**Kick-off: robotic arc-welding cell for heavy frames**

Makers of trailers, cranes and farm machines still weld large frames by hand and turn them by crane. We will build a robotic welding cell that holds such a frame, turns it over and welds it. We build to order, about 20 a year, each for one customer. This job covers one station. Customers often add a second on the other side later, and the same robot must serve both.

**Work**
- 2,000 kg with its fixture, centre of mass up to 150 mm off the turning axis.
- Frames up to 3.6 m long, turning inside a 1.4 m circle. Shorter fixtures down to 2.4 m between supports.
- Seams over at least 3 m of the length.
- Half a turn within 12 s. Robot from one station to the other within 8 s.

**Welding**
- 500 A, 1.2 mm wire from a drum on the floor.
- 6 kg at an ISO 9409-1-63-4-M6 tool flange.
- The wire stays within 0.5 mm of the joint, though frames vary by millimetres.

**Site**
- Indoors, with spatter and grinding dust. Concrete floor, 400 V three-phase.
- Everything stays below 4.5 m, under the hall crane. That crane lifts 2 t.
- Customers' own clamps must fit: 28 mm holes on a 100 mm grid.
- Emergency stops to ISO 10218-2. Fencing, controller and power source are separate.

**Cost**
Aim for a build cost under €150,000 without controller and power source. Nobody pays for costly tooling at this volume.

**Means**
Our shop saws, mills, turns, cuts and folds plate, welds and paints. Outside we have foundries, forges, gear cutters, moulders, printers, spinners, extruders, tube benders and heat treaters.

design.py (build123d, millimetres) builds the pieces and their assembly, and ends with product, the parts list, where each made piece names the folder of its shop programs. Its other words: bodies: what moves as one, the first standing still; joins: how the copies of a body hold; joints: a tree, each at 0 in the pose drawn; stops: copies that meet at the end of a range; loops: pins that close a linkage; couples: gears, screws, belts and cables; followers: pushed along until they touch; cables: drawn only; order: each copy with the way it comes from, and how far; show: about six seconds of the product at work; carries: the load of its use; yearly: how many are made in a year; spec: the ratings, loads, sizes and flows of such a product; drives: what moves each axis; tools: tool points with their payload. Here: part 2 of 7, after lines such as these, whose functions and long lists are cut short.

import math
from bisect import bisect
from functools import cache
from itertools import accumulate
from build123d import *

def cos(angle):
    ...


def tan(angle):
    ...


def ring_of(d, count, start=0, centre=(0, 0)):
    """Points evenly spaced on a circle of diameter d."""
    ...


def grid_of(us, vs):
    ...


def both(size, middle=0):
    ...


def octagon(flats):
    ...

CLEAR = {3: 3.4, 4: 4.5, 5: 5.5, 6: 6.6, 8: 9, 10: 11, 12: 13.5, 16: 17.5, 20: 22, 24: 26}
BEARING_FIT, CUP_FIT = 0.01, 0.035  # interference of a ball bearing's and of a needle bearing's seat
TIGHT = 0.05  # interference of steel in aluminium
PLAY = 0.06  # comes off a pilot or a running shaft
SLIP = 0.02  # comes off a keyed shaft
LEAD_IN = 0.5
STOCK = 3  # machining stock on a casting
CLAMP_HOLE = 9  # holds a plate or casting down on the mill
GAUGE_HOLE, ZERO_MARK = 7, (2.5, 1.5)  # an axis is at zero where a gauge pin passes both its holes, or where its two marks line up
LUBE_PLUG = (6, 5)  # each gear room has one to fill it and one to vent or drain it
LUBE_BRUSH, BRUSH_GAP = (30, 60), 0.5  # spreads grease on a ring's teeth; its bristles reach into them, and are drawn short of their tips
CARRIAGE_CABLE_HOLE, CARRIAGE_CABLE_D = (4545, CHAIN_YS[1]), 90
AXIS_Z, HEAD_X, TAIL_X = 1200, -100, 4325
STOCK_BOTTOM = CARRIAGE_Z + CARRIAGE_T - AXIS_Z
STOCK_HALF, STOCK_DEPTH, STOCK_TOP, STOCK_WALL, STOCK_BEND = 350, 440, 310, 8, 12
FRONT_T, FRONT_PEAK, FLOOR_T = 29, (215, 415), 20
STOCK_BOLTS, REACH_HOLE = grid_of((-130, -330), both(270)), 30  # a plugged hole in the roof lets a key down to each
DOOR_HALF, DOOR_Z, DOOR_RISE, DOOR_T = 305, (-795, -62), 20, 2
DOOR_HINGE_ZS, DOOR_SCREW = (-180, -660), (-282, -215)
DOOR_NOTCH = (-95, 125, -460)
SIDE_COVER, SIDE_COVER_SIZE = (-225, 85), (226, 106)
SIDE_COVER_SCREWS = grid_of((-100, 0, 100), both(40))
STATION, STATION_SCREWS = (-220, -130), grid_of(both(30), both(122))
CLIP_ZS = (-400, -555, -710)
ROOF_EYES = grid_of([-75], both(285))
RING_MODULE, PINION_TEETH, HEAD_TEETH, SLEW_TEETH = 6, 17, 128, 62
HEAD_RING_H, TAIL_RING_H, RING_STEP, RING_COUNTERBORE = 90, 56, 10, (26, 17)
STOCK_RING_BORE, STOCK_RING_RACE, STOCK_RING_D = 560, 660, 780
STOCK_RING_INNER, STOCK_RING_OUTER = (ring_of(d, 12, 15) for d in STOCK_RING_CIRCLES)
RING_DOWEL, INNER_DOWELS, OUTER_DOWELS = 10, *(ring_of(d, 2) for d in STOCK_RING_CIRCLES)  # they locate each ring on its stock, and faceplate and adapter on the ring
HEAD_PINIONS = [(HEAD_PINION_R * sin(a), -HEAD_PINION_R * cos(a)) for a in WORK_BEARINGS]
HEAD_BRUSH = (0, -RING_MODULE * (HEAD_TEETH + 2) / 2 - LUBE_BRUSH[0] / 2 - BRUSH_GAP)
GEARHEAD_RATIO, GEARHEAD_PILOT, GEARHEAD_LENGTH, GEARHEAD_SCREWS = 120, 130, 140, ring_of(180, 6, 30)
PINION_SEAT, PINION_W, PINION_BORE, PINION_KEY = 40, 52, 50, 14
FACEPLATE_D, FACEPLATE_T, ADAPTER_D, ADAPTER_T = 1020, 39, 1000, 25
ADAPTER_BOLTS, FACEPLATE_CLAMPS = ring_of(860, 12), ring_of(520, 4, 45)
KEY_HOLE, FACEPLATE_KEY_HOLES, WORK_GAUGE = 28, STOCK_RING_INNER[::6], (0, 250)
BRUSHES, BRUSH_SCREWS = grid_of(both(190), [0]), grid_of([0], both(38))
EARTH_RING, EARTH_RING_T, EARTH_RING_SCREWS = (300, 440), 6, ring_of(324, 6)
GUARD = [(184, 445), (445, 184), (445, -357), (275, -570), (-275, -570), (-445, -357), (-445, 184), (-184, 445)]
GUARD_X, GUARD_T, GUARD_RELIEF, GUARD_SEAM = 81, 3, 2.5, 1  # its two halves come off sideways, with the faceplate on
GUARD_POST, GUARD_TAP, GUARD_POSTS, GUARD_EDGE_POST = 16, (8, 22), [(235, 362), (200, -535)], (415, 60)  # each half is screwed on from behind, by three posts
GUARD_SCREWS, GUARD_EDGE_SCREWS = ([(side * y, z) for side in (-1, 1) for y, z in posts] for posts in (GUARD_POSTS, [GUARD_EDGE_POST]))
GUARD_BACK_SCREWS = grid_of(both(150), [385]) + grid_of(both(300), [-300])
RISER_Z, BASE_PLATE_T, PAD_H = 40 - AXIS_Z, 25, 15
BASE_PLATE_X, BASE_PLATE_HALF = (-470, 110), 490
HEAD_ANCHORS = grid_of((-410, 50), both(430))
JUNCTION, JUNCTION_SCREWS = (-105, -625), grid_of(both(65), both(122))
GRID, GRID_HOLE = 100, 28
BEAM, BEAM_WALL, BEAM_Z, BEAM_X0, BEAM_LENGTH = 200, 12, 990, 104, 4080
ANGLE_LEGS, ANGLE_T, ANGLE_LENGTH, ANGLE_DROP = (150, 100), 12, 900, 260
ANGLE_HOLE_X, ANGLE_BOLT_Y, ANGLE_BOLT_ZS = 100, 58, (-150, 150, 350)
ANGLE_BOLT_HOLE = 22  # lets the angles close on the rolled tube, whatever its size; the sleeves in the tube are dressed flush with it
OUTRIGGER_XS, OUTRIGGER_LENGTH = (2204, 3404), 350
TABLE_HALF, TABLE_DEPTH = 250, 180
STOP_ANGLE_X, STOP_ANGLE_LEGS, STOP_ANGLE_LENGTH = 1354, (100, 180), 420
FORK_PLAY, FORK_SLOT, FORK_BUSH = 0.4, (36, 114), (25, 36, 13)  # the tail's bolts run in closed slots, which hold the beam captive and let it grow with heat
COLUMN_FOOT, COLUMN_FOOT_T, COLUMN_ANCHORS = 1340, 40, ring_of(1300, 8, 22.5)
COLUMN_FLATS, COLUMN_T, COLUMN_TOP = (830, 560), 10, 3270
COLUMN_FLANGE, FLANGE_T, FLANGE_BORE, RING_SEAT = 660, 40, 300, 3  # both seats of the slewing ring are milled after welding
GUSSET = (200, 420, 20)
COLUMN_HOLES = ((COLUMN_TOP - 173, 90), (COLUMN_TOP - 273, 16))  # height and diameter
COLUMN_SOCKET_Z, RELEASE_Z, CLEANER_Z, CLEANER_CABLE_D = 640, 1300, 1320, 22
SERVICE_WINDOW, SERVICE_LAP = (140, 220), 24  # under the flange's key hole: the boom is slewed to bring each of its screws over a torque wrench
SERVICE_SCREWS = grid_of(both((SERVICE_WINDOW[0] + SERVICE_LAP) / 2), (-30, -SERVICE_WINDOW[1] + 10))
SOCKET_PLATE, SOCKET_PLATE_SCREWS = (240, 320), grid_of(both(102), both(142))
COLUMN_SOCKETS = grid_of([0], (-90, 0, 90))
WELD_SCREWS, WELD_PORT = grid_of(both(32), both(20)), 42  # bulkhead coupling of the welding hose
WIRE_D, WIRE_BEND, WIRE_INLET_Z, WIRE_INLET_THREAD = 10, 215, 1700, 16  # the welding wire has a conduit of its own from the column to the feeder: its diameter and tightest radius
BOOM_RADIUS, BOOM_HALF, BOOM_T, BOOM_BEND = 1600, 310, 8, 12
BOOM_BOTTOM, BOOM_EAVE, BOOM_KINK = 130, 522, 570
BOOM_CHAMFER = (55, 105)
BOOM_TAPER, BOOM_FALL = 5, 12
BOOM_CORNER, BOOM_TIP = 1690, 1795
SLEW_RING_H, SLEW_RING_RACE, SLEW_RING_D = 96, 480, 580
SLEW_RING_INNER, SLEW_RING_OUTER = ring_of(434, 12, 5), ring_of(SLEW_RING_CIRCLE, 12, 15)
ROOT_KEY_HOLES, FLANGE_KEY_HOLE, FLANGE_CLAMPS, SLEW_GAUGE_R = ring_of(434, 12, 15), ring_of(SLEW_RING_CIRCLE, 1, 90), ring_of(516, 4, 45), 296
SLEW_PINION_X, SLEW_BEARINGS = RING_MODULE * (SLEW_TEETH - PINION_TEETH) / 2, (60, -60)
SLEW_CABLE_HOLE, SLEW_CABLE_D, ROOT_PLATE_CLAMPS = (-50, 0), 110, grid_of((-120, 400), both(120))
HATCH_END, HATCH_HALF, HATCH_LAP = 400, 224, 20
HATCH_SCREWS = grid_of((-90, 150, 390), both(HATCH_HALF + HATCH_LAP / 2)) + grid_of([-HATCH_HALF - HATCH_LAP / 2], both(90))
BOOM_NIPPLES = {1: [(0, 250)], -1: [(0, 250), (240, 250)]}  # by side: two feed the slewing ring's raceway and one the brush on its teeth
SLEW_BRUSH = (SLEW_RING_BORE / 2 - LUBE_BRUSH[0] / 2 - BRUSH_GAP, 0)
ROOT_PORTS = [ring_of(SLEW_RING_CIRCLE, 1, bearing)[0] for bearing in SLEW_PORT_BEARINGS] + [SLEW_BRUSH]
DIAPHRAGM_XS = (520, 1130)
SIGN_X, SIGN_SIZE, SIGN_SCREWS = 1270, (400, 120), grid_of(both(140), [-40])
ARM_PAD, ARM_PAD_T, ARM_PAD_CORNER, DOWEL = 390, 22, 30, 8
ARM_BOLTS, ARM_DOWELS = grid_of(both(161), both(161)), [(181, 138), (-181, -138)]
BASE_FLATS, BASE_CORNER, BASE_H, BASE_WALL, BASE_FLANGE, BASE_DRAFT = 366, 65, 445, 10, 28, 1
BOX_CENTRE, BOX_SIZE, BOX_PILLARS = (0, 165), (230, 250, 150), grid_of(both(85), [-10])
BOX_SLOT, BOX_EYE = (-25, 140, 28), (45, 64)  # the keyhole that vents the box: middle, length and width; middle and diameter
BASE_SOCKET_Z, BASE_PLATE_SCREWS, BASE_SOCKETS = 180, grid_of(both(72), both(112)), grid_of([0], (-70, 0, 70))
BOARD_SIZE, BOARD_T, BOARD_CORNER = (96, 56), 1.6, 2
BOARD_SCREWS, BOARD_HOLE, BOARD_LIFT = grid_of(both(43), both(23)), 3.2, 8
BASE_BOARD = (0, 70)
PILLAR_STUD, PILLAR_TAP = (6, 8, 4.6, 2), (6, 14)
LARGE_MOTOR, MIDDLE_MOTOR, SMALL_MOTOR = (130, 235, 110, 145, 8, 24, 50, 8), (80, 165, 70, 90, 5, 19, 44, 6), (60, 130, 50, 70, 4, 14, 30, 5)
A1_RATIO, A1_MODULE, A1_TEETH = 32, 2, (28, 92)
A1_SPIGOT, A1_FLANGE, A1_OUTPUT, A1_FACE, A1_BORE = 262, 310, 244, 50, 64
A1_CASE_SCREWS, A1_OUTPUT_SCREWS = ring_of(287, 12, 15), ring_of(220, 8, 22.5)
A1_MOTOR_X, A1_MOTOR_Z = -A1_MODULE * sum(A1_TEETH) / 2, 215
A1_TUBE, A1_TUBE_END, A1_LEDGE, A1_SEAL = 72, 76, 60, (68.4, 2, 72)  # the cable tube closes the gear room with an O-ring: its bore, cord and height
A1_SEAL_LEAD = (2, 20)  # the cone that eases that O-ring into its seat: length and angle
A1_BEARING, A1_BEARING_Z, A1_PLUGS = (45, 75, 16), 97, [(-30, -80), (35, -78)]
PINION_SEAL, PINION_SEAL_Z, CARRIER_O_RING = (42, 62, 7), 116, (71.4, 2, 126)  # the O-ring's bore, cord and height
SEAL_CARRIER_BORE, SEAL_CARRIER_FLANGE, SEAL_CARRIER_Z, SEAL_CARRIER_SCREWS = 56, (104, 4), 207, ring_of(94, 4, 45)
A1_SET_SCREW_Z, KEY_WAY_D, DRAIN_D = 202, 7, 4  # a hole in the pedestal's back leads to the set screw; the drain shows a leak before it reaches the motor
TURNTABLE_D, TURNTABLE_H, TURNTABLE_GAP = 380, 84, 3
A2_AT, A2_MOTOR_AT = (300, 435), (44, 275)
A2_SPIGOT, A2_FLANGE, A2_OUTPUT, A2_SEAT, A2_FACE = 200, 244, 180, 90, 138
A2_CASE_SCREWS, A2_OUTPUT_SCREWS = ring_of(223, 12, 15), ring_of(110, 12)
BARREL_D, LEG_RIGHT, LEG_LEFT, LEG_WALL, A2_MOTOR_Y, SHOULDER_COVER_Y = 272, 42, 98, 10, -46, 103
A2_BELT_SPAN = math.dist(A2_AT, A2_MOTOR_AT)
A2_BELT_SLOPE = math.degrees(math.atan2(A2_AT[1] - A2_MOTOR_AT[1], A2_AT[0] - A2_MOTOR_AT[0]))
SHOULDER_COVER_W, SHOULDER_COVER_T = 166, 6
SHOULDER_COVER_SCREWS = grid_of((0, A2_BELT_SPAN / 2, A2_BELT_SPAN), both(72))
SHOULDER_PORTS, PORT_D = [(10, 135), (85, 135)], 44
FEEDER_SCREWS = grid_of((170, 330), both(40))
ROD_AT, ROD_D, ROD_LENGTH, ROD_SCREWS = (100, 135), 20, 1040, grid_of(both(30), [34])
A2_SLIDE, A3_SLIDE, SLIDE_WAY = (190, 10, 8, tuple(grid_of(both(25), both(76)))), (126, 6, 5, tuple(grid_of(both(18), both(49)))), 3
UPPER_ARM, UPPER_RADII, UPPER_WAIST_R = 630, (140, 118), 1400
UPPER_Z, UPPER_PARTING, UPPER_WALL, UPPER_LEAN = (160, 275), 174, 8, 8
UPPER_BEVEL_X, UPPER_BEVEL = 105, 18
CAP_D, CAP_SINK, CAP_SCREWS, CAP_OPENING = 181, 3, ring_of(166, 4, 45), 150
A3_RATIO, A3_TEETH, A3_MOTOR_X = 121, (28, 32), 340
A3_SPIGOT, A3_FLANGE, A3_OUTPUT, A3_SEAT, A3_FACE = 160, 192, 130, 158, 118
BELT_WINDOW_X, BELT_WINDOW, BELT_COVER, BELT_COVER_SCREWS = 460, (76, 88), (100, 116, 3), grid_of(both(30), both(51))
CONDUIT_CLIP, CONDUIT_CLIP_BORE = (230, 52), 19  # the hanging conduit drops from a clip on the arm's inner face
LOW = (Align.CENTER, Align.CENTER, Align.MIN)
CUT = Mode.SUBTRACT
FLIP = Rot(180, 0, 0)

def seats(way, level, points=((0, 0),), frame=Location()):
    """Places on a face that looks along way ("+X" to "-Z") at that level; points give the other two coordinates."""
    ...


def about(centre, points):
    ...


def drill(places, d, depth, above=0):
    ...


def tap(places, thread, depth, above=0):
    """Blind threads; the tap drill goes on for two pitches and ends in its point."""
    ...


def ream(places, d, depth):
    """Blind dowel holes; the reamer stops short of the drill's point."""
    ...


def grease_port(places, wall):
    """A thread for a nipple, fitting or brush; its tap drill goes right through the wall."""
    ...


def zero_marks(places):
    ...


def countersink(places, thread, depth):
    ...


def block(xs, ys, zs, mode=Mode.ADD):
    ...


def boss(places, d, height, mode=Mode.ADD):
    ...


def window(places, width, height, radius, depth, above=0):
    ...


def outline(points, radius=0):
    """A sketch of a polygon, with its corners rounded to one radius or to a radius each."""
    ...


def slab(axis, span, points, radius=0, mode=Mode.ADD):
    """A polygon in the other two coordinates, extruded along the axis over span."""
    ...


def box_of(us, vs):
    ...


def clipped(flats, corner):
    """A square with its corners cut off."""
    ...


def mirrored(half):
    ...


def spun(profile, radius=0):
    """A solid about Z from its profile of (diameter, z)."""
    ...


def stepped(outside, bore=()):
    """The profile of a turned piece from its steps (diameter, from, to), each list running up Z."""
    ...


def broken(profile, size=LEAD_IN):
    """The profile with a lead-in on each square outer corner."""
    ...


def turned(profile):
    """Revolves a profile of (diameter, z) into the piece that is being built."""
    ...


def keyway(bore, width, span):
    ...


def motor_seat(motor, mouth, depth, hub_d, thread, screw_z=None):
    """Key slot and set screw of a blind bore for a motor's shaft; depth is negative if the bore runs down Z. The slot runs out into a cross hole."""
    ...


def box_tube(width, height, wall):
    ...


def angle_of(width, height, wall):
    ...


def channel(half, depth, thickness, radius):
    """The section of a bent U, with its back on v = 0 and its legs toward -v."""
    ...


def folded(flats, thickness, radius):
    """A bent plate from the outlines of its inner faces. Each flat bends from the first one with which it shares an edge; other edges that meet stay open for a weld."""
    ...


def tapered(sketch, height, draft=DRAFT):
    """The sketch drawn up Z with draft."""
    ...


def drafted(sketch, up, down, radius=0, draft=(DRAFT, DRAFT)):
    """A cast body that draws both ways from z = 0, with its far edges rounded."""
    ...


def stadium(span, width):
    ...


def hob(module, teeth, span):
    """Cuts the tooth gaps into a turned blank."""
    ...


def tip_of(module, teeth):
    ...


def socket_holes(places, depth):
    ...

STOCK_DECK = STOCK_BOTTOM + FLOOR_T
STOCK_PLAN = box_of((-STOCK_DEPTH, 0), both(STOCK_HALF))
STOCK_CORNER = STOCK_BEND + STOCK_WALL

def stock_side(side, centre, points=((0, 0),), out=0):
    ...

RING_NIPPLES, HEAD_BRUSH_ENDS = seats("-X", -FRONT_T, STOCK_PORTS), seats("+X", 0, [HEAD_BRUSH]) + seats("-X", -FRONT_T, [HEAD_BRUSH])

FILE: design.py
@cache
def make_stock_front(driven):
    shoulder = [(STOCK_HALF, STOCK_DECK), (STOCK_HALF, STOCK_TOP), FRONT_PEAK]
    with BuildPart() as part:
        slab("X", (-FRONT_T, 0), shoulder + [(-y, z) for y, z in shoulder[::-1]])
        drill(seats("+X", 0, STOCK_RING_INNER), 16, FRONT_T)
        drill(seats("+X", 0, INNER_DOWELS), RING_DOWEL, FRONT_T)
        grease_port(RING_NIPPLES, FRONT_T)
        if driven:
            drill(seats("+X", 0, HEAD_PINIONS), GEARHEAD_PILOT, FRONT_T)
            drill(seats("+X", 0, [p for at in HEAD_PINIONS for p in about(at, GEARHEAD_SCREWS)]), 12, FRONT_T)
            grease_port(HEAD_BRUSH_ENDS, FRONT_T)
            drill(seats("+X", 0, GUARD_SCREWS), CLEAR[8], FRONT_T)
            drill(seats("+X", 0, BRUSHES), 48, FRONT_T)
            drill(seats("+X", 0, [p for at in BRUSHES for p in about(at, BRUSH_SCREWS)] + GUARD_BACK_SCREWS), 8, FRONT_T)
            drill(seats("+X", 0, [WORK_GAUGE]), GAUGE_HOLE, FRONT_T)
    return part.part


def stock_wall(span):
    """The U that forms both sides and the back of a housing."""
    points, radii = channel(STOCK_HALF, STOCK_DEPTH - FRONT_T, STOCK_WALL, STOCK_BEND)
    slab("Z", span, [(-STOCK_DEPTH - v, u) for u, v in points], radii)


@cache
def make_stock_shell(side):
    """side: where its push-button station hangs; the other side carries the junction box."""
    with BuildPart() as part:
        stock_wall((STOCK_DECK, STOCK_TOP - STOCK_WALL))
        window(seats("-X", -STOCK_DEPTH, [(0, sum(DOOR_Z) / 2)]), 2 * DOOR_HALF - 90, DOOR_Z[1] - DOOR_Z[0] - 50, 30, STOCK_WALL)
        drill(seats("-X", -STOCK_DEPTH, [DOOR_SCREW]), 6, STOCK_WALL)
        window(stock_side(side, SIDE_COVER), SIDE_COVER_SIZE[0] - 52, SIDE_COVER_SIZE[1] - 52, 10, STOCK_WALL)
        drill(stock_side(side, SIDE_COVER, SIDE_COVER_SCREWS), 6, STOCK_WALL)
        drill(stock_side(side, STATION, STATION_SCREWS) + stock_side(side, (STATION[0] + 20, 0), grid_of([0], CLIP_ZS)), 5, STOCK_WALL)
        if side < 0:
            drill(stock_side(-side, JUNCTION, JUNCTION_SCREWS), 6, STOCK_WALL)
            drill(stock_side(-side, JUNCTION), 90, STOCK_WALL)
    return part.part


@cache
def make_stock_roof():
    with BuildPart() as part:
        slab("Z", (STOCK_TOP - STOCK_WALL, STOCK_TOP), box_of((-STOCK_DEPTH, -FRONT_T), both(STOCK_HALF)), [STOCK_CORNER, 0, 0, STOCK_CORNER])
        drill(seats("+Z", STOCK_TOP, ROOF_EYES), CLEAR[16], STOCK_WALL)
        drill(seats("+Z", STOCK_TOP, STOCK_BOLTS), REACH_HOLE, STOCK_WALL)
    return part.part


@cache
def make_stock_floor(tapped):
    """The floor of a stock; the riser's top is the same plate with threads."""
    with BuildPart() as part:
        slab("Z", (0, FLOOR_T), STOCK_PLAN, [STOCK_CORNER, 0, 0, STOCK_CORNER])
        drill(seats("+Z", FLOOR_T, STOCK_BOLTS), 16 if tapped else CLEAR[16], FLOOR_T)
        drill(seats("+Z", FLOOR_T, [(TAIL_X - CARRIAGE_CABLE_HOLE[0], -CARRIAGE_CABLE_HOLE[1])]), 110, FLOOR_T)
    return part.part


@cache
def make_stock_door():
    left, right, notch = DOOR_NOTCH
    half, low, top, pan = DOOR_HALF - DOOR_T, DOOR_Z[0], DOOR_Z[1] - DOOR_T, DOOR_T - STOCK_DEPTH - DOOR_RISE
    points = [(half, low), (half, top), (-half, top), (-half, low), (left, low), (left, notch), (right, notch), (right, low)]
    rims = [[(pan, *a), (pan, *b), (-STOCK_DEPTH, *b), (-STOCK_DEPTH, *a)] for a, b in zip(points[:3], points[1:4])]
    with BuildPart() as part:
        add(folded([[(pan, *p) for p in points], *rims], DOOR_T, DOOR_T))
        drill(seats("+X", pan, [DOOR_SCREW]), CLEAR[6], DOOR_T)
    return part.part


@cache
def make_side_cover():
    with BuildPart() as part:
        with BuildSketch():
            RectangleRounded(*SIDE_COVER_SIZE, 5)
        extrude(amount=3)
        drill(seats("+Z", 3, SIDE_COVER_SCREWS), CLEAR[6], 3)
    return part.part


@cache
def make_riser_shell():
    with BuildPart() as part:
        stock_wall((RISER_Z, STOCK_BOTTOM - FLOOR_T))
        block((-330, -160), (-STOCK_HALF, STOCK_WALL - STOCK_HALF), (RISER_Z, RISER_Z + 100), CUT)  # cable window
    return part.part


@cache
def make_riser_front():
    with BuildPart() as part:
        slab("X", (-FRONT_T, 0), box_of(both(STOCK_HALF), (RISER_Z, STOCK_BOTTOM - FLOOR_T)))
    return part.part


@cache
def make_base_plate():
    with BuildPart() as part:
        slab("Z", (RISER_Z - BASE_PLATE_T, RISER_Z), box_of(BASE_PLATE_X, both(BASE_PLATE_HALF)), 60)
        drill(seats("+Z", RISER_Z, HEAD_ANCHORS), 25, BASE_PLATE_T)
    return part.part


@cache
def make_levelling_pad():
    with BuildPart() as part:
        with BuildSketch():
            Circle(45)
            Circle(CLEAR[20] / 2, mode=CUT)
        extrude(amount=PAD_H)
    return part.part


@cache
def make_faceplate():
    with BuildPart() as part:
        with BuildSketch(Plane.YZ):
            Circle(FACEPLATE_D / 2)
            Circle(60, mode=CUT)
        extrude(amount=FACEPLATE_T)
        drill(seats("+X", FACEPLATE_T, STOCK_RING_OUTER), CLEAR[16], FACEPLATE_T)
        drill(seats("+X", FACEPLATE_T, STOCK_RING_OUTER), *RING_COUNTERBORE)
        tap(seats("+X", FACEPLATE_T, ADAPTER_BOLTS), 16, 29)
        drill(seats("+X", FACEPLATE_T, OUTER_DOWELS), RING_DOWEL, FACEPLATE_T)
        tap(seats("-X", 0, EARTH_RING_SCREWS), 6, 14)
        drill(seats("+X", FACEPLATE_T, FACEPLATE_CLAMPS), CLAMP_HOLE, FACEPLATE_T)
        drill(seats("+X", FACEPLATE_T, FACEPLATE_KEY_HOLES), KEY_HOLE, FACEPLATE_T)
        drill(seats("+X", FACEPLATE_T, [WORK_GAUGE]), GAUGE_HOLE, FACEPLATE_T)
    return part.part


@cache
def make_adapter():
    with BuildPart() as part:
        with BuildSketch(Plane.YZ):
            Circle(ADAPTER_D / 2)
        extrude(amount=ADAPTER_T)
        drill(seats("+X", ADAPTER_T, ADAPTER_BOLTS), CLEAR[16], ADAPTER_T)
        drill(seats("+X", ADAPTER_T, ANGLE_BOLTS), 16, ADAPTER_T)
        ream(seats("-X", 0, OUTER_DOWELS), RING_DOWEL, 17)
    return part.part


ANGLE_BOLTS = grid_of(both(BEAM / 2 + ANGLE_BOLT_Y), [z - ANGLE_DROP for z in ANGLE_BOLT_ZS])


@cache
def make_earth_ring():
    with BuildPart() as part:
        with BuildSketch(Plane.YZ):
            Circle(EARTH_RING[1] / 2)
            Circle(EARTH_RING[0] / 2, mode=CUT)
        extrude(amount=-EARTH_RING_T)
        countersink(seats("-X", -EARTH_RING_T, EARTH_RING_SCREWS), 6, EARTH_RING_T)
    return part.part


@cache
def make_pinion_guard(side):
    """One half, with its rim folded back."""
    corners = [(side * y, z) for y, z in GUARD if y > 0]
    corners = [(side * GUARD_SEAM / 2, corners[0][1]), *corners, (side * GUARD_SEAM / 2, corners[-1][1])]
    toward = lambda a, b: [u + (v - u) * GUARD_RELIEF * (a in corners[1:-1]) / math.dist(a, b) for u, v in zip(a, b)]
    edges = [(toward(a, b), toward(b, a)) for a, b in zip(corners, corners[1:])]
    rims = [[(GUARD_X, *a), (GUARD_X, *b), (GUARD_T, *b), (GUARD_T, *a)] for a, b in edges]
    with BuildPart() as part:
        add(folded([[(GUARD_X, *p) for edge in edges for p in edge], *rims], GUARD_T, GUARD_T))
        drill(seats("+X", GUARD_X + GUARD_T), STOCK_RING_D + 20, GUARD_T)
    return part.part


@cache
def make_guard_back():
    """Closes the guard where it stands out past the headstock"""
    with BuildPart() as part:
        extrude(Plane.YZ * offset(outline(GUARD), GUARD_T, mode=Mode.PRIVATE), amount=GUARD_T, dir=(1, 0, 0))
        drill(seats("+X", GUARD_T), STOCK_RING_RACE + 10, GUARD_T)
        drill(seats("+X", GUARD_T, HEAD_PINIONS), GEARHEAD_PILOT, GUARD_T)
        drill(seats("+X", GUARD_T, [HEAD_BRUSH]), LUBE_BRUSH[0] + 4, GUARD_T)
        drill(seats("+X", GUARD_T, GUARD_SCREWS + GUARD_EDGE_SCREWS + GUARD_BACK_SCREWS), CLEAR[8], GUARD_T)
    return part.part


@cache
def make_guard_spacer():
    with BuildPart() as part:
        Cylinder(GUARD_POST / 2, GUARD_X - GUARD_T, align=LOW)
        tap(seats("-Z", 0), *GUARD_TAP)
    return part.part


RING_PINION = stepped([(tip_of(RING_MODULE, PINION_TEETH), 0, PINION_W)], [(PINION_BORE - TIGHT, 0, PINION_W)])  # shrunk on, so that its key has no play


@cache
def make_ring_pinion():
    with BuildPart() as part:
        turned(broken(RING_PINION, 1))
        hob(RING_MODULE, PINION_TEETH, (0, PINION_W))
        keyway(PINION_BORE, PINION_KEY, (0, PINION_W))
    return part.part


@cache
def make_end_washer(d, thread):
    with BuildPart() as part:
        with BuildSketch():
            Circle(d / 2)
            Circle(CLEAR[thread] / 2, mode=CUT)
        extrude(amount=5)
    return part.part


# ---------------------------------------------------------------- Fixture


def grid_holes(length):
    return range(GRID // 2, length - GRID // 4, GRID)


@cache
def make_bracket_angle(fork):
    rows = [z - ANGLE_LENGTH / 2 for z in grid_holes(ANGLE_LENGTH)]
    slots = [z for z in rows if fork and abs(z) <= GRID]
    with BuildPart() as part:
        slab("Z", both(ANGLE_LENGTH / 2), angle_of(*ANGLE_LEGS, ANGLE_T))
        drill(seats("-Y", 0, [(ANGLE_HOLE_X, z) for z in rows if z not in slots]), CLEAR[24], ANGLE_T)
        for z in slots:
            extrude(Plane.XZ * Pos(0, z) * stadium(FORK_SLOT, FORK_BUSH[1] + FORK_PLAY), amount=ANGLE_T, dir=(0, 1, 0), mode=CUT)
        drill(seats("-X", 0, grid_of([ANGLE_BOLT_Y], sorted({z * side for z in ANGLE_BOLT_ZS for side in (1, -1)}))), ANGLE_BOLT_HOLE, ANGLE_T)
    return part.part


@cache
def make_beam(length):
    with BuildPart() as part:
        extrude(Plane.YZ * box_tube(BEAM, BEAM, BEAM_WALL), amount=length, dir=(1, 0, 0))
        holes = grid_of(grid_holes(length), both(GRID / 2))
        between = grid_of(range(GRID, length - GRID // 4, GRID), [0])
        drill(seats("+Z", BEAM / 2, holes) + seats("+Y", BEAM / 2, holes + between), GRID_HOLE, BEAM)
    return part.part


@cache
def make_outrigger_end():
    with BuildPart() as part:
        slab("X", (0, BEAM_WALL), box_of(both(BEAM / 2 - 4), both(BEAM / 2 - 4)), 1.5 * BEAM_WALL - 4)
        drill(seats("+X", BEAM_WALL, [(0, 0), *grid_of(both(GRID / 2), both(GRID / 2))]), GRID_HOLE, BEAM_WALL)
    return part.part


TABLE_LENGTH = OUTRIGGER_XS[1] - OUTRIGGER_XS[0] - BEAM


@cache
def make_table():
    points, radii = channel(TABLE_HALF, TABLE_DEPTH, BEAM_WALL, 20)
    skirt = [(x, -TABLE_DEPTH + 85) for x in grid_holes(TABLE_LENGTH)] + [(x + GRID / 2, -TABLE_DEPTH + 35) for x in grid_holes(TABLE_LENGTH - GRID)]
    with BuildPart() as part:
        slab("X", (0, TABLE_LENGTH), points, radii)
        drill(seats("+Z", 0, grid_of(grid_holes(TABLE_LENGTH), both(GRID / 2) + both(1.5 * GRID))), GRID_HOLE, BEAM_WALL)
        drill(seats("+Y", TABLE_HALF, skirt), GRID_HOLE, 2 * TABLE_HALF)
    return part.part


@cache
def make_under_angle():
    with BuildPart() as part:
        slab("Z", both(BEAM / 2), angle_of(*ANGLE_LEGS, ANGLE_T))
    return part.part


@cache
def make_stop_angle():
    with BuildPart() as part:
        slab("Z", both(STOP_ANGLE_LENGTH / 2), angle_of(*STOP_ANGLE_LEGS, ANGLE_T))
        drill(seats("-Y", 0, grid_of([60], both(GRID / 2))), CLEAR[24], ANGLE_T)
    return part.part


@cache
def make_work_stop():
    with BuildPart() as part:
        slab("Z", (0, 25), box_of(both(80), both(30)), 8)
        drill(seats("+Z", 25, grid_of(both(GRID / 2), [0])), GRID_HOLE, 25)
    return part.part


# ---------------------------------------------------------------- Column

COLUMN_SPAN = (COLUMN_FOOT_T, COLUMN_TOP - FLANGE_T)
COLUMN_LEAN = math.degrees(math.atan2((COLUMN_FLATS[0] - COLUMN_FLATS[1]) / 2, COLUMN_SPAN[1] - COLUMN_SPAN[0]))


def column_half(z):
    """From the axis to the outside of a flat."""
    return COLUMN_FLATS[0] / 2 - (z - COLUMN_SPAN[0]) * tan(COLUMN_LEAN)


def on_column(bearing, z):
    """A place on the outside of the flat that looks along that bearing, with Y running up it."""
    return Rot(0, 0, bearing) * Pos(column_half(z), 0, z) * Rot(0, -COLUMN_LEAN, 0) * seats("+X", 0)[0]


SERVICE_PLACE = on_column(90, COLUMN_SPAN[1])


@cache
def make_column_shell(front):
    inside = COLUMN_T / cos(COLUMN_LEAN)
    rings = [[(*p, z) for p in octagon(2 * (column_half(z) - inside))] for z in (COLUMN_SPAN[0], COLUMN_SPAN[1] - 0.5)]
    with BuildPart() as part:
        add(folded([[rings[0][k], rings[0][(k + 1) % 8], rings[1][(k + 1) % 8], rings[1][k]] for k in (range(4, 8) if front else range(4))], COLUMN_T, 16))
        if front:
            for z, d in COLUMN_HOLES:
                drill([on_column(0, z)], d, COLUMN_T)
            drill([on_column(-45, CLEANER_Z + 40)], CLEANER_CABLE_D, COLUMN_T)  # the cleaner's cable
        else:
            place = on_column(90, COLUMN_SOCKET_Z)
            window([place], SOCKET_PLATE[0] - 70, SOCKET_PLATE[1] - 70, 20, COLUMN_T)
            drill([place * Pos(*p) for p in SOCKET_PLATE_SCREWS], 6, COLUMN_T)
            drill([on_column(90, RELEASE_Z)], CLEANER_CABLE_D, COLUMN_T)
            drill([on_column(90, RELEASE_Z) * Pos(*p) for p in STATION_SCREWS], 5, COLUMN_T)
            window([SERVICE_PLACE], SERVICE_WINDOW[0], 2 * SERVICE_WINDOW[1], 20, COLUMN_T)
            drill([SERVICE_PLACE * Pos(*p) for p in SERVICE_SCREWS], 6, COLUMN_T)
            drill([on_column(90, WIRE_INLET_Z)], WIRE_INLET_THREAD, COLUMN_T)
    return part.part


@cache
def make_service_cover():
    with BuildPart() as part:
        slab("Z", (0, 3), box_of(both(SERVICE_WINDOW[0] / 2 + SERVICE_LAP), (-SERVICE_WINDOW[1] - SERVICE_LAP, -2)), 5)
        drill(seats("+Z", 3, SERVICE_SCREWS), CLEAR[6], 3)
    return part.part


@cache
def make_column_foot():
    with BuildPart() as part:
        slab("Z", (0, COLUMN_FOOT_T), octagon(COLUMN_FOOT), 30)
        drill(seats("+Z", COLUMN_FOOT_T), 400, COLUMN_FOOT_T)
        drill(seats("+Z", COLUMN_FOOT_T, COLUMN_ANCHORS), CLEAR[24], COLUMN_FOOT_T)
    return part.part


@cache
def make_gusset():
    reach, height, thickness = GUSSET
    low, high = COLUMN_FOOT_T, COLUMN_FOOT_T + height
    with BuildPart() as part:
        slab("Y", both(thickness / 2), [(column_half(low) + 15, low), (column_half(low) + reach, low), (column_half(low) + reach, low + 25), (column_half(high) + 25, high), (column_half(high), high), (column_half(low + 15), low + 15)])
    return part.part


@cache
def make_column_flange():
    with BuildPart() as part:
        slab("Z", (COLUMN_SPAN[1], COLUMN_TOP), octagon(COLUMN_FLANGE), 10)
        drill(seats("+Z", COLUMN_TOP), FLANGE_BORE, FLANGE_T)
        drill(seats("+Z", COLUMN_TOP, SLEW_RING_INNER), 16, FLANGE_T)
        drill(seats("+Z", COLUMN_TOP), SLEW_RING_RACE + 0.2, RING_SEAT)
        drill(seats("+Z", COLUMN_TOP, FLANGE_KEY_HOLE), KEY_HOLE, FLANGE_T)
        drill(seats("+Z", COLUMN_TOP, FLANGE_CLAMPS), CLAMP_HOLE, FLANGE_T)
        drill(seats("+Z", COLUMN_TOP, [(0, -SLEW_GAUGE_R)]), GAUGE_HOLE, FLANGE_T)
    return part.part


@cache
def make_socket_plate(size, screws, sockets):
    with BuildPart() as part:
        with BuildSketch():
            RectangleRounded(*size, 8)
        extrude(amount=5)
        drill(seats("+Z", 5, screws), CLEAR[6], 5)
        socket_holes(seats("+Z", 5, sockets[:2]), 5)
        drill(seats("+Z", 5, sockets[2:]), WELD_PORT, 5)
        drill(seats("+Z", 5, about(sockets[2], WELD_SCREWS)), 4, 5)
    return part.part


def make_column_socket_plate():
    return make_socket_plate(SOCKET_PLATE, tuple(SOCKET_PLATE_SCREWS), tuple(COLUMN_SOCKETS))


CLEANER_REACH, CLEANER_SCREWS = 110, grid_of(both(45), both(45))


@cache
def make_cleaner_shelf():
    with BuildPart() as part:
        slab("Z", (-10, 0), box_of((-CLEANER_REACH, 75), both(75)), [0, 15, 15, 0])
        drill(seats("+Z", 0, CLEANER_SCREWS), 8, 10)
    return part.part


# ---------------------------------------------------------------- Boom

BOOM_INNER = BOOM_HALF - BOOM_T


def boom_half(x):
    """Half the inner width."""
    return BOOM_INNER - max(x - BOOM_KINK, 0) * tan(BOOM_TAPER)


def boom_eave(x):
    return BOOM_EAVE - max(x - BOOM_KINK, 0) * tan(BOOM_FALL)


def boom_plan(inset):
    """One side of the boom's inner plan from rear to tip, drawn in by inset."""
    half, corner, tip = BOOM_INNER - inset, BOOM_CORNER - inset * tan(22.5), BOOM_TIP - inset
    side = boom_half(corner) - inset
    return [(-half, half * tan(22.5)), (-half * tan(22.5), half), (BOOM_KINK, half), (corner, side), (tip, side - (tip - corner))]


def boom_nipples(side):
    return seats("+Y" if side > 0 else "-Y", side * BOOM_HALF, BOOM_NIPPLES[side])


@cache
def make_boom_side(side):
    plan = boom_plan(0)
    plan = [(x, side * y) for x, y in [(plan[0][0], 0), *plan, (BOOM_TIP, 0)]]
    with BuildPart() as part:
        add(folded([[(*a, BOOM_BOTTOM), (*b, BOOM_BOTTOM), (*b, boom_eave(b[0])), (*a, boom_eave(a[0]))] for a, b in zip(plan, plan[1:])], BOOM_T, BOOM_BEND))
        grease_port(boom_nipples(side), BOOM_T)
    return part.part


BOOM_ROOF = BOOM_EAVE + BOOM_CHAMFER[1] - BOOM_T
BOOM_TOP = BOOM_ROOF + BOOM_T
BOOM_SLOPE = Pos(BOOM_KINK, 0, BOOM_ROOF) * Rot(0, BOOM_FALL, 0) * Pos(0, 0, BOOM_T)

SIGN_PLACE = BOOM_SLOPE * Pos(SIGN_X - BOOM_KINK, 120, 0)


def hatch_plan(lap):
    half = HATCH_HALF + lap
    return mirrored([(-half, 103 - lap / 10), (lap / 10 - 103, half), (HATCH_END + lap, half)])


@cache
def make_boom_hood(root):
    rings = []
    for inset, rise in ((0, 0), (BOOM_CHAMFER[0] - 4, BOOM_ROOF - BOOM_EAVE)):
        half = boom_plan(inset)[2::-1] if root else boom_plan(inset)[2:]
        rings.append([(x, y, boom_eave(x) + rise) for x, y in mirrored(half)])
    low, high = rings
    with BuildPart() as part:
        add(folded([high, *([high[k], high[k + 1], low[k + 1], low[k]] for k in range(len(low) - 1))], BOOM_T, BOOM_BEND))
        if root:
            slab("Z", (BOOM_ROOF, BOOM_TOP), hatch_plan(0), 30, CUT)
            drill(seats("+Z", BOOM_TOP, HATCH_SCREWS), 6, BOOM_T)
        else:
            drill(seats("+Z", 0, SIGN_SCREWS, SIGN_PLACE), 6, BOOM_T)
    return part.part


@cache
def make_hatch():
    with BuildPart() as part:
        slab("Z", (BOOM_TOP, BOOM_TOP + 3), hatch_plan(HATCH_LAP), 20)
        drill(seats("+Z", BOOM_TOP + 3, HATCH_SCREWS), CLEAR[6], 3)
    return part.part


ROOT_UNDERSIDE, ROOT_SEAT = BOOM_BOTTOM - FLANGE_T, (SLEW_RING_RACE - 6, SLEW_RING_D + 0.2)
SLEW_PLACES = [Rot(0, 0, bearing) * Pos(SLEW_PINION_X, 0, BOOM_BOTTOM) * Rot(0, 0, bearing / 2) for bearing in SLEW_BEARINGS]
ROOT_FITTINGS, SLEW_BRUSH_PLACE = seats("+Z", BOOM_BOTTOM, ROOT_PORTS), seats("-Z", ROOT_UNDERSIDE, [SLEW_BRUSH])[0]


@cache
def make_root_plate():
    top = lambda points: seats("+Z", BOOM_BOTTOM, points)
    with BuildPart() as part:
        corner = BOOM_HALF * tan(22.5)
        slab("Z", (ROOT_UNDERSIDE, BOOM_BOTTOM), mirrored([(-BOOM_HALF, corner), (-corner, BOOM_HALF), (BOOM_KINK, BOOM_HALF)]), [20, 20, 0, 0, 20, 20])
        add(Pos(0, 0, ROOT_UNDERSIDE) * sleeve(*ROOT_SEAT, RING_SEAT), mode=CUT)
        drill(top(SLEW_RING_OUTER), 16, FLANGE_T)
        drill(top(ROOT_KEY_HOLES), KEY_HOLE, FLANGE_T)
        drill(top([(SLEW_GAUGE_R, 0)]), GAUGE_HOLE, FLANGE_T)
        drill(SLEW_PLACES, GEARHEAD_PILOT, FLANGE_T)
        drill([place * Pos(*p) for place in SLEW_PLACES for p in GEARHEAD_SCREWS], 12, FLANGE_T)
        drill(top([SLEW_CABLE_HOLE]), SLEW_CABLE_D, FLANGE_T)
        drill(top(ROOT_PLATE_CLAMPS), CLAMP_HOLE, FLANGE_T)
        grease_port([*ROOT_FITTINGS, SLEW_BRUSH_PLACE], FLANGE_T)
    return part.part


@cache
def make_boom_skirt():
    half = BOOM_HALF - 4
    plan = [(-half, 0.2), *octagon(2 * half)[3::-1], (half, 0.2)]
    with BuildPart() as part:
        add(folded([[(*a, 6), (*b, 6), (*b, ROOT_UNDERSIDE), (*a, ROOT_UNDERSIDE)] for a, b in zip(plan, plan[1:])], 4, 6))
    return part.part


BOOM_OUTLET_X = 1230


@cache
def make_boom_floor():
    start, top = DIAPHRAGM_XS[0] - 30, BOOM_BOTTOM + BOOM_T
    with BuildPart() as part:
        slab("Z", (BOOM_BOTTOM, top), mirrored([(start, BOOM_INNER), *boom_plan(0)[2:]]), [0, *[BOOM_BEND] * 6, 0])
        window(seats("+Z", top, [(BOOM_OUTLET_X, 0)]), 150, 220, 40, BOOM_T)  # cable outlet
        drill(seats("+Z", top, [(760, 150)]), 100, BOOM_T)  # hand hole
        drill(seats("+Z", top, [(BOOM_RADIUS, 0)]), PORT_D + 16, BOOM_T)  # for the wire conduit
    return part.part


@cache
def make_diaphragm(x):
    half, low, eave = boom_half(x + BOOM_T), BOOM_BOTTOM + BOOM_T, boom_eave(x + BOOM_T)
    with BuildPart() as part:
        slab("X", (x, x + BOOM_T), box_of(both(half), (low, eave - 10)))
        window(seats("+X", x + BOOM_T, [(0, (low + eave) / 2)]), 2 * half - 160, eave - low - 130, 60, BOOM_T)
    return part.part


@cache
def make_arm_pad():
    with BuildPart() as part:
        slab("Z", (-ARM_PAD_T, 0), clipped(ARM_PAD, ARM_PAD_CORNER))
        drill(seats("+Z", 0, ARM_BOLTS), 16, ARM_PAD_T)
        drill(seats("+Z", 0), PORT_D, ARM_PAD_T)
        drill(seats("+Z", 0, [(x, -y) for x, y in ARM_DOWELS]), DOWEL, ARM_PAD_T)
    return part.part


@cache
def make_lifting_lug():
    with BuildPart() as part:
        slab("Y", both(10), [(-45, 0), (45, 0), (45, 110), (-45, 110)], [0, 0, 44, 44])
        drill(seats("+Y", 10, [(0, 66)]), 40, 20)
    return part.part


@cache
def make_sign():
    half, height = SIGN_SIZE[0] / 2, SIGN_SIZE[1]
    with BuildPart() as part:
        add(folded([[(-half, 0, 2), (half, 0, 2), (half - 90, 0, height - 20), (20 - half, 0, height + 20)], [(-half, 0, 2), (half, 0, 2), (half, -70, 2), (-half, -70, 2)]], 2, 2))
        drill(seats("+Z", 2, SIGN_SCREWS), CLEAR[6], 2)
    return part.part


# ---------------------------------------------------------------- Arm base


def motor_screws(motor):
    return ring_of(motor[3], 4, 45)


def on_base(bearing, across, z):
    """A place on the drafted side that looks along that bearing, with Y running down it."""
    return Rot(0, 0, bearing) * Pos(BASE_FLATS / 2 - (z - BASE_FLANGE) * tan(BASE_DRAFT), across, z) * Rot(0, -BASE_DRAFT, 0) * seats("+X", 0)[0]


BOX_PLACE, BASE_SOCKET_PLACE = on_base(-90, *BOX_CENTRE), on_base(180, 0, BASE_SOCKET_Z)
BOX_PORT, BASE_WINDOW = (0, -55), (120, 196)


@cache
def base_casting():
    with BuildPart() as part:
        add(Pos(0, 0, -STOCK) * tapered(outline(clipped(ARM_PAD, ARM_PAD_CORNER), 10), BASE_FLANGE + STOCK, BASE_DRAFT))
        add(Pos(0, 0, BASE_FLANGE) * tapered(outline(clipped(BASE_FLATS, BASE_CORNER), 22), BASE_H + STOCK - BASE_FLANGE, BASE_DRAFT))
        fillet(part.faces().filter_by(Axis.Z).sort_by(Axis.Z)[1].inner_wires()[0].edges(), 2.5)
    return part.part


@cache
def base_room():
    """The core: the hollow, its mouth toward the pad, the reducer's bore and the cable ports."""
    with BuildPart() as part:
        mouth = outline(clipped(BASE_FLATS - 2 * BASE_WALL + 2, BASE_CORNER - 5), 20)
        add(Pos(0, 0, -40) * tapered(mouth, BASE_H + 18, BASE_DRAFT))
        fillet(part.faces().sort_by(Axis.Z)[-1].edges(), 10)
        boss(seats("+Z", BASE_H - 30), A1_SPIGOT - 2 * STOCK, 70)
        extrude(BASE_SOCKET_PLACE * outline(box_of(*(both(size / 2) for size in BASE_WINDOW)), 12), amount=-BASE_WALL - 2)
        boss([BOX_PLACE * Pos(*BOX_PORT) * FLIP], PORT_D, BASE_WALL + 2)
    return part.part


@cache
def make_arm_base():
    with BuildPart() as part:
        add(base_casting())
        add(base_room(), mode=CUT)
        split(bisect_by=Plane.XY)
        split(bisect_by=Plane.XY.offset(BASE_H), keep=Keep.BOTTOM)
        add(Pos(0, 0, BASE_H) * counterbore(A1_SPIGOT, 24), mode=CUT)
        drill(seats("+Z", BASE_H, A1_CASE_SCREWS), 10, 22)
        drill(seats("-Z", 0, ARM_BOLTS), CLEAR[16], BASE_FLANGE)
        drill(seats("-Z", 0, ARM_DOWELS), DOWEL, BASE_FLANGE)
        drill([BASE_SOCKET_PLACE * Pos(*p) for p in BASE_PLATE_SCREWS] + [BOX_PLACE * Pos(*p) for p in BOX_PILLARS], 6, BASE_WALL + 2)
        drill([BOX_PLACE * Pos(*p) for p in about(BASE_BOARD, BOARD_SCREWS)], 3, BASE_WALL + 2)
        zero_marks([on_base(-90, 0, BASE_H - 8)])
    return part.part


def counterbore(d, depth):
    """A seat with a lead-in, going down from z = 0."""
    return spun([(0, 1), (d + 2 * LEAD_IN + 2, 1), (d, -LEAD_IN), (d, -depth), (0, -depth)])


def make_base_socket_plate():
    return make_socket_plate((170, 250), tuple(BASE_PLATE_SCREWS), tuple(BASE_SOCKETS))


@cache
def make_base_box():
    width, height, depth = BOX_SIZE
    lid = box_of(both(width / 2 - 2), both(height / 2 - 2))
    walls = [[(*a, depth - 2), (*b, depth - 2), (*b, 0), (*a, 0)] for a, b in zip(lid, lid[1:] + lid[:1])]
    with BuildPart() as part:
        add(folded([[(*p, depth - 2) for p in lid], *walls], 2, 2))
        drill(seats("+Z", depth, BOX_PILLARS), CLEAR[6], 2)
        window(seats("+X", width / 2, [(BOX_SLOT[0], depth / 2)]), *BOX_SLOT[1:], BOX_SLOT[2] / 2 - 1, 2)
        drill(seats("+X", width / 2, [(BOX_EYE[0], depth / 2)]), BOX_EYE[1], 2)
    return part.part


def pillar(d, length, *more):
    """A spacer with a stud below its shoulder, which ends in a relief."""
    thread, threaded, relief_d, relief = PILLAR_STUD
    return stepped([(thread, -threaded - relief, -relief), (relief_d, -relief, 0), (d, 0, length), *more])


def tapped_pillar(profile):
    with BuildPart() as part:
        turned(broken(profile))
        tap(seats("+Z", max(z for _, z in profile)), *PILLAR_TAP)
    return part.part


BOX_PILLAR = pillar(16, BOX_SIZE[2] - 2)


@cache
def make_box_pillar():
    return tapped_pillar(BOX_PILLAR)


@cache
def make_brake_board():
    with BuildPart() as part:
        with BuildSketch():
            RectangleRounded(*BOARD_SIZE, BOARD_CORNER)
            with Locations(*BOARD_SCREWS):
                Circle(BOARD_HOLE / 2, mode=CUT)
        extrude(amount=BOARD_T)
    return part.part


# ---------------------------------------------------------------- Shoulder

LEG_PLANE = Plane.XZ  # the parting; its normal points to the arm's right
BELT_LINE = Pos(A2_MOTOR_AT[0], 0, A2_MOTOR_AT[1]) * Rot(0, -A2_BELT_SLOPE, 0)
SHOULDER_COVER_PLACE = BELT_LINE * seats("+Y", SHOULDER_COVER_Y)[0]
ROD_PLACE = seats("+Y", LEG_LEFT, [ROD_AT])[0]
LEG = [(-48, 60), (172, 60), (172, 205), (372, 352), (262, 535), (-48, 330)]
GEAR_ROOM = (tip_of(A1_MODULE, A1_TEETH[1]) + 6, A1_FACE + 18)
A2_MOTOR_PLACE = seats("+Y", A2_MOTOR_Y - A2_SLIDE[1], [A2_MOTOR_AT])[0] * Rot(0, 0, 90)
PINION_ROOM, PEDESTAL_D, PEDESTAL_EDGE, TURNTABLE_CLAMPS = 80, 170, -52, ring_of(346, 4, 45)
A1_BEARING_SEAT, A1_BEARING_TOP, A1_SEAT_TOP = A1_BEARING[1] + SLIP, A1_BEARING_Z + A1_BEARING[2], CARRIER_O_RING[2] + 6
SHOULDER_PLUGS = seats("+Z", TURNTABLE_H - 2, A1_PLUGS)


def slide_screws(frame, slide):
    """Where a motor's slotted plate is clamped, on the casting's face."""
    return [frame * Pos(*p, slide[1]) * FLIP for p in slide[3]]


@cache
def make_motor_slide(motor, slide, belt_slope):
    d, thickness, thread, clamps = slide
    with BuildPart() as part:
        with BuildSketch():
            Circle(d / 2)
            Circle(motor[2] / 2 + 0.1, mode=CUT)
            with Locations(*clamps):
                SlotCenterToCenter(2 * SLIDE_WAY, CLEAR[thread], 90 - belt_slope, mode=CUT)
        extrude(amount=thickness)
        drill(seats("+Z", thickness, motor_screws(motor)), motor[4], thickness)
    return part.part


def make_a2_slide():
    return make_motor_slide(LARGE_MOTOR, A2_SLIDE, A2_BELT_SLOPE)


def make_a3_slide():
    return make_motor_slide(MIDDLE_MOTOR, A3_SLIDE, 0)


def on_leg(y, points=(A2_AT,), way="+Y"):
    return seats(way, y, points)


def turntable():
    """The round foot, with the pedestal of the axis 1 motor."""
    with BuildPart() as part:
        turned([(0, TURNTABLE_GAP), (TURNTABLE_D, TURNTABLE_GAP), (TURNTABLE_D, 58), (TURNTABLE_D - 12, 74), (TURNTABLE_D - 40, TURNTABLE_H - 4), (0, TURNTABLE_H + 1)])
        with Locations((A1_MOTOR_X, 0)):
            add(spun([(0, 70), (116, 70), (104, 100), (104, 160), (PEDESTAL_D, A1_MOTOR_Z - 18), (PEDESTAL_D, A1_MOTOR_Z + STOCK), (0, A1_MOTOR_Z + STOCK + 2)]))
        fillet(part.edges(Select.NEW), 5)
    return part.part


@cache
def shoulder_casting():
    with BuildPart() as part:
        add(LEG_PLANE * drafted(outline(LEG, [16, 16, 120, 30, 30, 70]), LEG_RIGHT, LEG_LEFT, 12))
        with Locations(on_leg(0)[0]):  # barrel of axis 2
            add(spun([(0, -A2_SEAT - STOCK), (BARREL_D - 5, -A2_SEAT - STOCK), (BARREL_D, 0), (BARREL_D - 5, LEG_LEFT - 2), (0, LEG_LEFT - 2)], [0, 0, 0, 16, 0]))
        fillet(part.edges(Select.NEW), 5)
        with Locations(on_leg(0, [A2_MOTOR_AT], "-Y")[0]):  # motor pad
            add(spun([(0, 0), (178, 0), (175, STOCK - A2_MOTOR_Y), (0, STOCK - A2_MOTOR_Y)]))
        add(turntable())
        add(SHOULDER_COVER_PLACE * Pos(0, 0, -20) * tapered(stadium((0, A2_BELT_SPAN), SHOULDER_COVER_W + 2), 20 + STOCK))
    return part.part


@cache
def shoulder_room():
    """The core: belt room, reducer room and the passages, with the prints that carry it."""
    with BuildPart() as part:
        inner = offset(outline([(x, max(z, TURNTABLE_H - LEG_WALL - 2)) for x, z in LEG], [24, 24, 120, 30, 30, 70]), -LEG_WALL, mode=Mode.PRIVATE)
        add(LEG_PLANE * drafted(inner, LEG_RIGHT - LEG_WALL + 1, LEG_LEFT - LEG_WALL, 6))
        with Locations(on_leg(0)[0]):
            bore, wide = A2_SPIGOT - 2 * STOCK, BARREL_D - 2 * LEG_WALL - 6
            add(spun([(0, -A2_SEAT - 40), (bore, -A2_SEAT - 40), (bore, 24 - A2_SEAT), (wide, 24 - A2_SEAT), (wide, LEG_LEFT - LEG_WALL - 3), (0, LEG_LEFT - LEG_WALL - 3)], [0, 0, 0, 8, 8, 0]))
        boss(on_leg(-20, [A2_MOTOR_AT], "-Y"), LARGE_MOTOR[2] - 2 * STOCK, 66)
        boss(on_leg(-20, SHOULDER_PORTS, "-Y"), PORT_D, 42)
        add(SHOULDER_COVER_PLACE * Pos(0, 0, -30) * tapered(stadium((0, A2_BELT_SPAN), SHOULDER_COVER_W - 42), 70))
        recess, floor = A1_FLANGE + 12, A1_FACE - 6
        add(spun([(0, -40), (recess, -40), (recess, floor), (GEAR_ROOM[0] - 2 * STOCK, floor), (GEAR_ROOM[0] - 2 * STOCK, GEAR_ROOM[1] - STOCK), (A1_LEDGE, GEAR_ROOM[1] - STOCK), (A1_LEDGE, 100), (0, 100)], [0, 0, 3, 0, 0, 0, 0, 0]))
        with Locations((A1_MOTOR_X, 0)):
            add(spun(stepped([(A1_BEARING[1] - 2 * STOCK, A1_FACE, A1_SEAT_TOP - 6), (PINION_ROOM, A1_SEAT_TOP + 5, A1_MOTOR_Z + 40)])))
    return part.part


@cache
def make_shoulder():
    with BuildPart() as part:
        add(shoulder_casting())
        add(shoulder_room(), mode=CUT)
        drill(seats("-Z", 0), A1_OUTPUT, A1_FACE)
        drill(seats("-Z", 0), *GEAR_ROOM)
        drill(seats("-Z", 0), A1_TUBE, A1_TUBE_END + 0.5)
        lead, angle = A1_SEAL_LEAD
        with Locations((0, 0, GEAR_ROOM[1])):
            Cone(A1_TUBE / 2 + lead * tan(angle), A1_TUBE / 2, lead, align=LOW, mode=CUT)
        tap(seats("-Z", A1_FACE, A1_OUTPUT_SCREWS), 12, 21)
        pedestal = seats("+Z", A1_MOTOR_Z, [(A1_MOTOR_X, 0)])
        block((A1_MOTOR_X - 90, PEDESTAL_EDGE), both(90), (A1_MOTOR_Z, A1_MOTOR_Z + 2 * STOCK), CUT)
        drill(pedestal, LARGE_MOTOR[2], A1_MOTOR_Z - SEAL_CARRIER_Z)
        drill(pedestal, A1_BEARING_SEAT, A1_MOTOR_Z - A1_BEARING_Z)
        tap(seats("+Z", SEAL_CARRIER_Z, about((A1_MOTOR_X, 0), SEAL_CARRIER_SCREWS)), 4, 10)
        back = lambda z: seats("-X", A1_MOTOR_X - PEDESTAL_D / 2, [(0, z)])
        drill(back(A1_SET_SCREW_Z), KEY_WAY_D, PEDESTAL_D / 2)
        drill(back(SEAL_CARRIER_Z + SEAL_CARRIER_FLANGE[1]), DRAIN_D, PEDESTAL_D / 2)
        tap(seats("+Z", A1_MOTOR_Z, about((A1_MOTOR_X, 0), motor_screws(LARGE_MOTOR))), 8, 15)
        barrel = on_leg(-A2_SEAT, way="-Y")
        boss(barrel, BARREL_D, STOCK, CUT)
        add(barrel[0] * counterbore(A2_SPIGOT, 26), mode=CUT)
        drill(on_leg(-A2_SEAT, about(A2_AT, A2_CASE_SCREWS), "-Y"), 10, 26)
        pad = on_leg(A2_MOTOR_Y, [A2_MOTOR_AT], "-Y")
        boss(pad, 178, STOCK, CUT)
        drill(slide_screws(A2_MOTOR_PLACE, A2_SLIDE), A2_SLIDE[2], 20)
        extrude(SHOULDER_COVER_PLACE * stadium((0, A2_BELT_SPAN), SHOULDER_COVER_W + 4), amount=STOCK, mode=CUT)
        tap([SHOULDER_COVER_PLACE * Pos(*p) for p in SHOULDER_COVER_SCREWS], 6, 8)
        drill([ROD_PLACE * Pos(*p) for p in ROD_SCREWS], 10, LEG_WALL)
        drill(seats("-Z", TURNTABLE_GAP, TURNTABLE_CLAMPS), CLAMP_HOLE, TURNTABLE_H)
        drill(SHOULDER_PLUGS, LUBE_PLUG[0], 15, 3)
        zero_marks(seats("-Y", -TURNTABLE_D / 2, [(0, 11)]) + seats("+Z", A2_AT[1] + BARREL_D / 2 - 2, [(A2_AT[0], 8 - A2_SEAT)]))
    return part.part


SHOULDER_COVER_PORTS = [*grid_of([85], both(28)), (12, 14)]  # the last for the wire conduit


@cache
def make_shoulder_cover():
    with BuildPart() as part:
        extrude(stadium((0, A2_BELT_SPAN), SHOULDER_COVER_W), amount=SHOULDER_COVER_T)
        countersink(seats("+Z", SHOULDER_COVER_T, SHOULDER_COVER_SCREWS), 6, SHOULDER_COVER_T)
        drill(seats("+Z", SHOULDER_COVER_T, FEEDER_SCREWS), 6, SHOULDER_COVER_T)
        drill(seats("+Z", SHOULDER_COVER_T, SHOULDER_COVER_PORTS), PORT_D, SHOULDER_COVER_T)
    return part.part


A1_PINION_SPAN = (A1_FACE + 2, A1_MOTOR_Z - 6)
A1_PINION_TEETH = (A1_PINION_SPAN[0], A1_PINION_SPAN[0] + 16)
A1_NECK, A1_STEM, A1_PINION_BORE = 50, 41, 56
SEAL_LAND = (PINION_SEAL[0], A1_BEARING_TOP, PINION_SEAL_Z + PINION_SEAL[2] + 4)
A1_PINION_FLOOR = A1_PINION_SPAN[1] - A1_PINION_BORE
A1_PINION = stepped([(tip_of(A1_MODULE, A1_TEETH[0]), *A1_PINION_TEETH), (A1_NECK, A1_PINION_TEETH[1], A1_BEARING_Z), (A1_BEARING[0] + BEARING_FIT, A1_BEARING_Z, A1_BEARING_TOP), SEAL_LAND, (A1_STEM, SEAL_LAND[2] + 2, A1_PINION_SPAN[1])],
                    [(0, A1_PINION_SPAN[0], A1_PINION_FLOOR), (LARGE_MOTOR[5], A1_PINION_FLOOR, A1_PINION_SPAN[1])])
A1_PINION_SEAT = (LARGE_MOTOR, A1_PINION_SPAN[1], -A1_PINION_BORE, A1_STEM, 6, A1_SET_SCREW_Z)


@cache
def make_a1_pinion():
    with BuildPart() as part:
        turned(broken(A1_PINION))
        hob(A1_MODULE, A1_TEETH[0], A1_PINION_TEETH)
        motor_seat(*A1_PINION_SEAT)
    return part.part


SEAL_CARRIER_SPAN = (A1_BEARING_TOP + 0.1, SEAL_CARRIER_Z + SEAL_CARRIER_FLANGE[1])
SEAL_CARRIER = stepped([(A1_BEARING[1] - PLAY, SEAL_CARRIER_SPAN[0], SEAL_CARRIER_Z), (SEAL_CARRIER_FLANGE[0], SEAL_CARRIER_Z, SEAL_CARRIER_SPAN[1])],
                       [(A1_BEARING[1] - 7, SEAL_CARRIER_SPAN[0], PINION_SEAL_Z), (PINION_SEAL[1], PINION_SEAL_Z, PINION_SEAL_Z + PINION_SEAL[2]), (SEAL_CARRIER_BORE, PINION_SEAL_Z + PINION_SEAL[2], SEAL_CARRIER_SPAN[1])])
CARRIER_GROOVE = (CARRIER_O_RING[0] + 0.4, both(1.35, CARRIER_O_RING[2]))


@cache
def make_seal_carrier():
    root, (low, high) = CARRIER_GROOVE
    with BuildPart() as part:
        turned(broken(SEAL_CARRIER))
        add(Pos(0, 0, low) * sleeve(root, PINION_ROOM, high - low), mode=CUT)
        countersink(seats("+Z", SEAL_CARRIER_SPAN[1], SEAL_CARRIER_SCREWS), 4, SEAL_CARRIER_FLANGE[1])
        drill(seats("+X", A1_BEARING[1] / 2, [(0, A1_SET_SCREW_Z)]), KEY_WAY_D + 1, A1_BEARING[1] / 2)
    return part.part


ROD_OFF, ROD_FOOT, ROD_SET_SCREWS = 90, 15, grid_of(both(22), [0])
ROD_TOP = ROD_OFF + ROD_D


@cache
def make_rod_holder():
    with BuildPart() as part:
        toe = ROD_SCREWS[0][1] + 13
        slab("X", both(40), [(-15, 0), (toe, 0), (toe, ROD_FOOT), (15, ROD_FOOT), (15, ROD_TOP), (-15, ROD_TOP)], [0, 0, 2, 10.5, 3, 3])
        drill(seats("+X", 40, [(0, ROD_OFF)]), ROD_D, 80)
        drill(seats("+Z", ROD_FOOT, ROD_SCREWS), CLEAR[10], ROD_FOOT)
        drill(seats("+Z", ROD_TOP, ROD_SET_SCREWS), 6, ROD_D)
    return part.part


@cache
def make_balancer_rod():
    with BuildPart() as part:
        with BuildSketch():
            Circle(ROD_D / 2)
        extrude(amount=ROD_LENGTH)
    return part.part


# ---------------------------------------------------------------- Upper arm

UPPER_BEVEL_PLACE = Pos(UPPER_BEVEL_X, 0, UPPER_Z[1]) * Rot(0, -UPPER_BEVEL, 0)
CAP_PLACES = [UPPER_BEVEL_PLACE * Pos(-UPPER_BEVEL_X / cos(UPPER_BEVEL), 0, -CAP_SINK), Pos(UPPER_ARM, 0, UPPER_Z[1] - CAP_SINK)]
UPPER_FLOOR, A2_BOLT_Z, A3_BOSS_TOP = UPPER_Z[0] + 10, 158, A3_SEAT + 20
A2_SPOT_FACE, UPPER_CLAMPS = 25, ring_of(78, 3, 15)
A3_MOTOR_PLACE = Pos(A3_MOTOR_X, 0, A3_SEAT - A3_SLIDE[1]) * Rot(0, 0, 90)
BELT_COVER_PLACE = seats("-Z", UPPER_Z[0], [(BELT_WINDOW_X, 0)])[0]
CONDUIT_CLIP_PLACE = seats("-Z", UPPER_Z[0], [CONDUIT_CLIP])[0] * Rot(0, 0, 90)
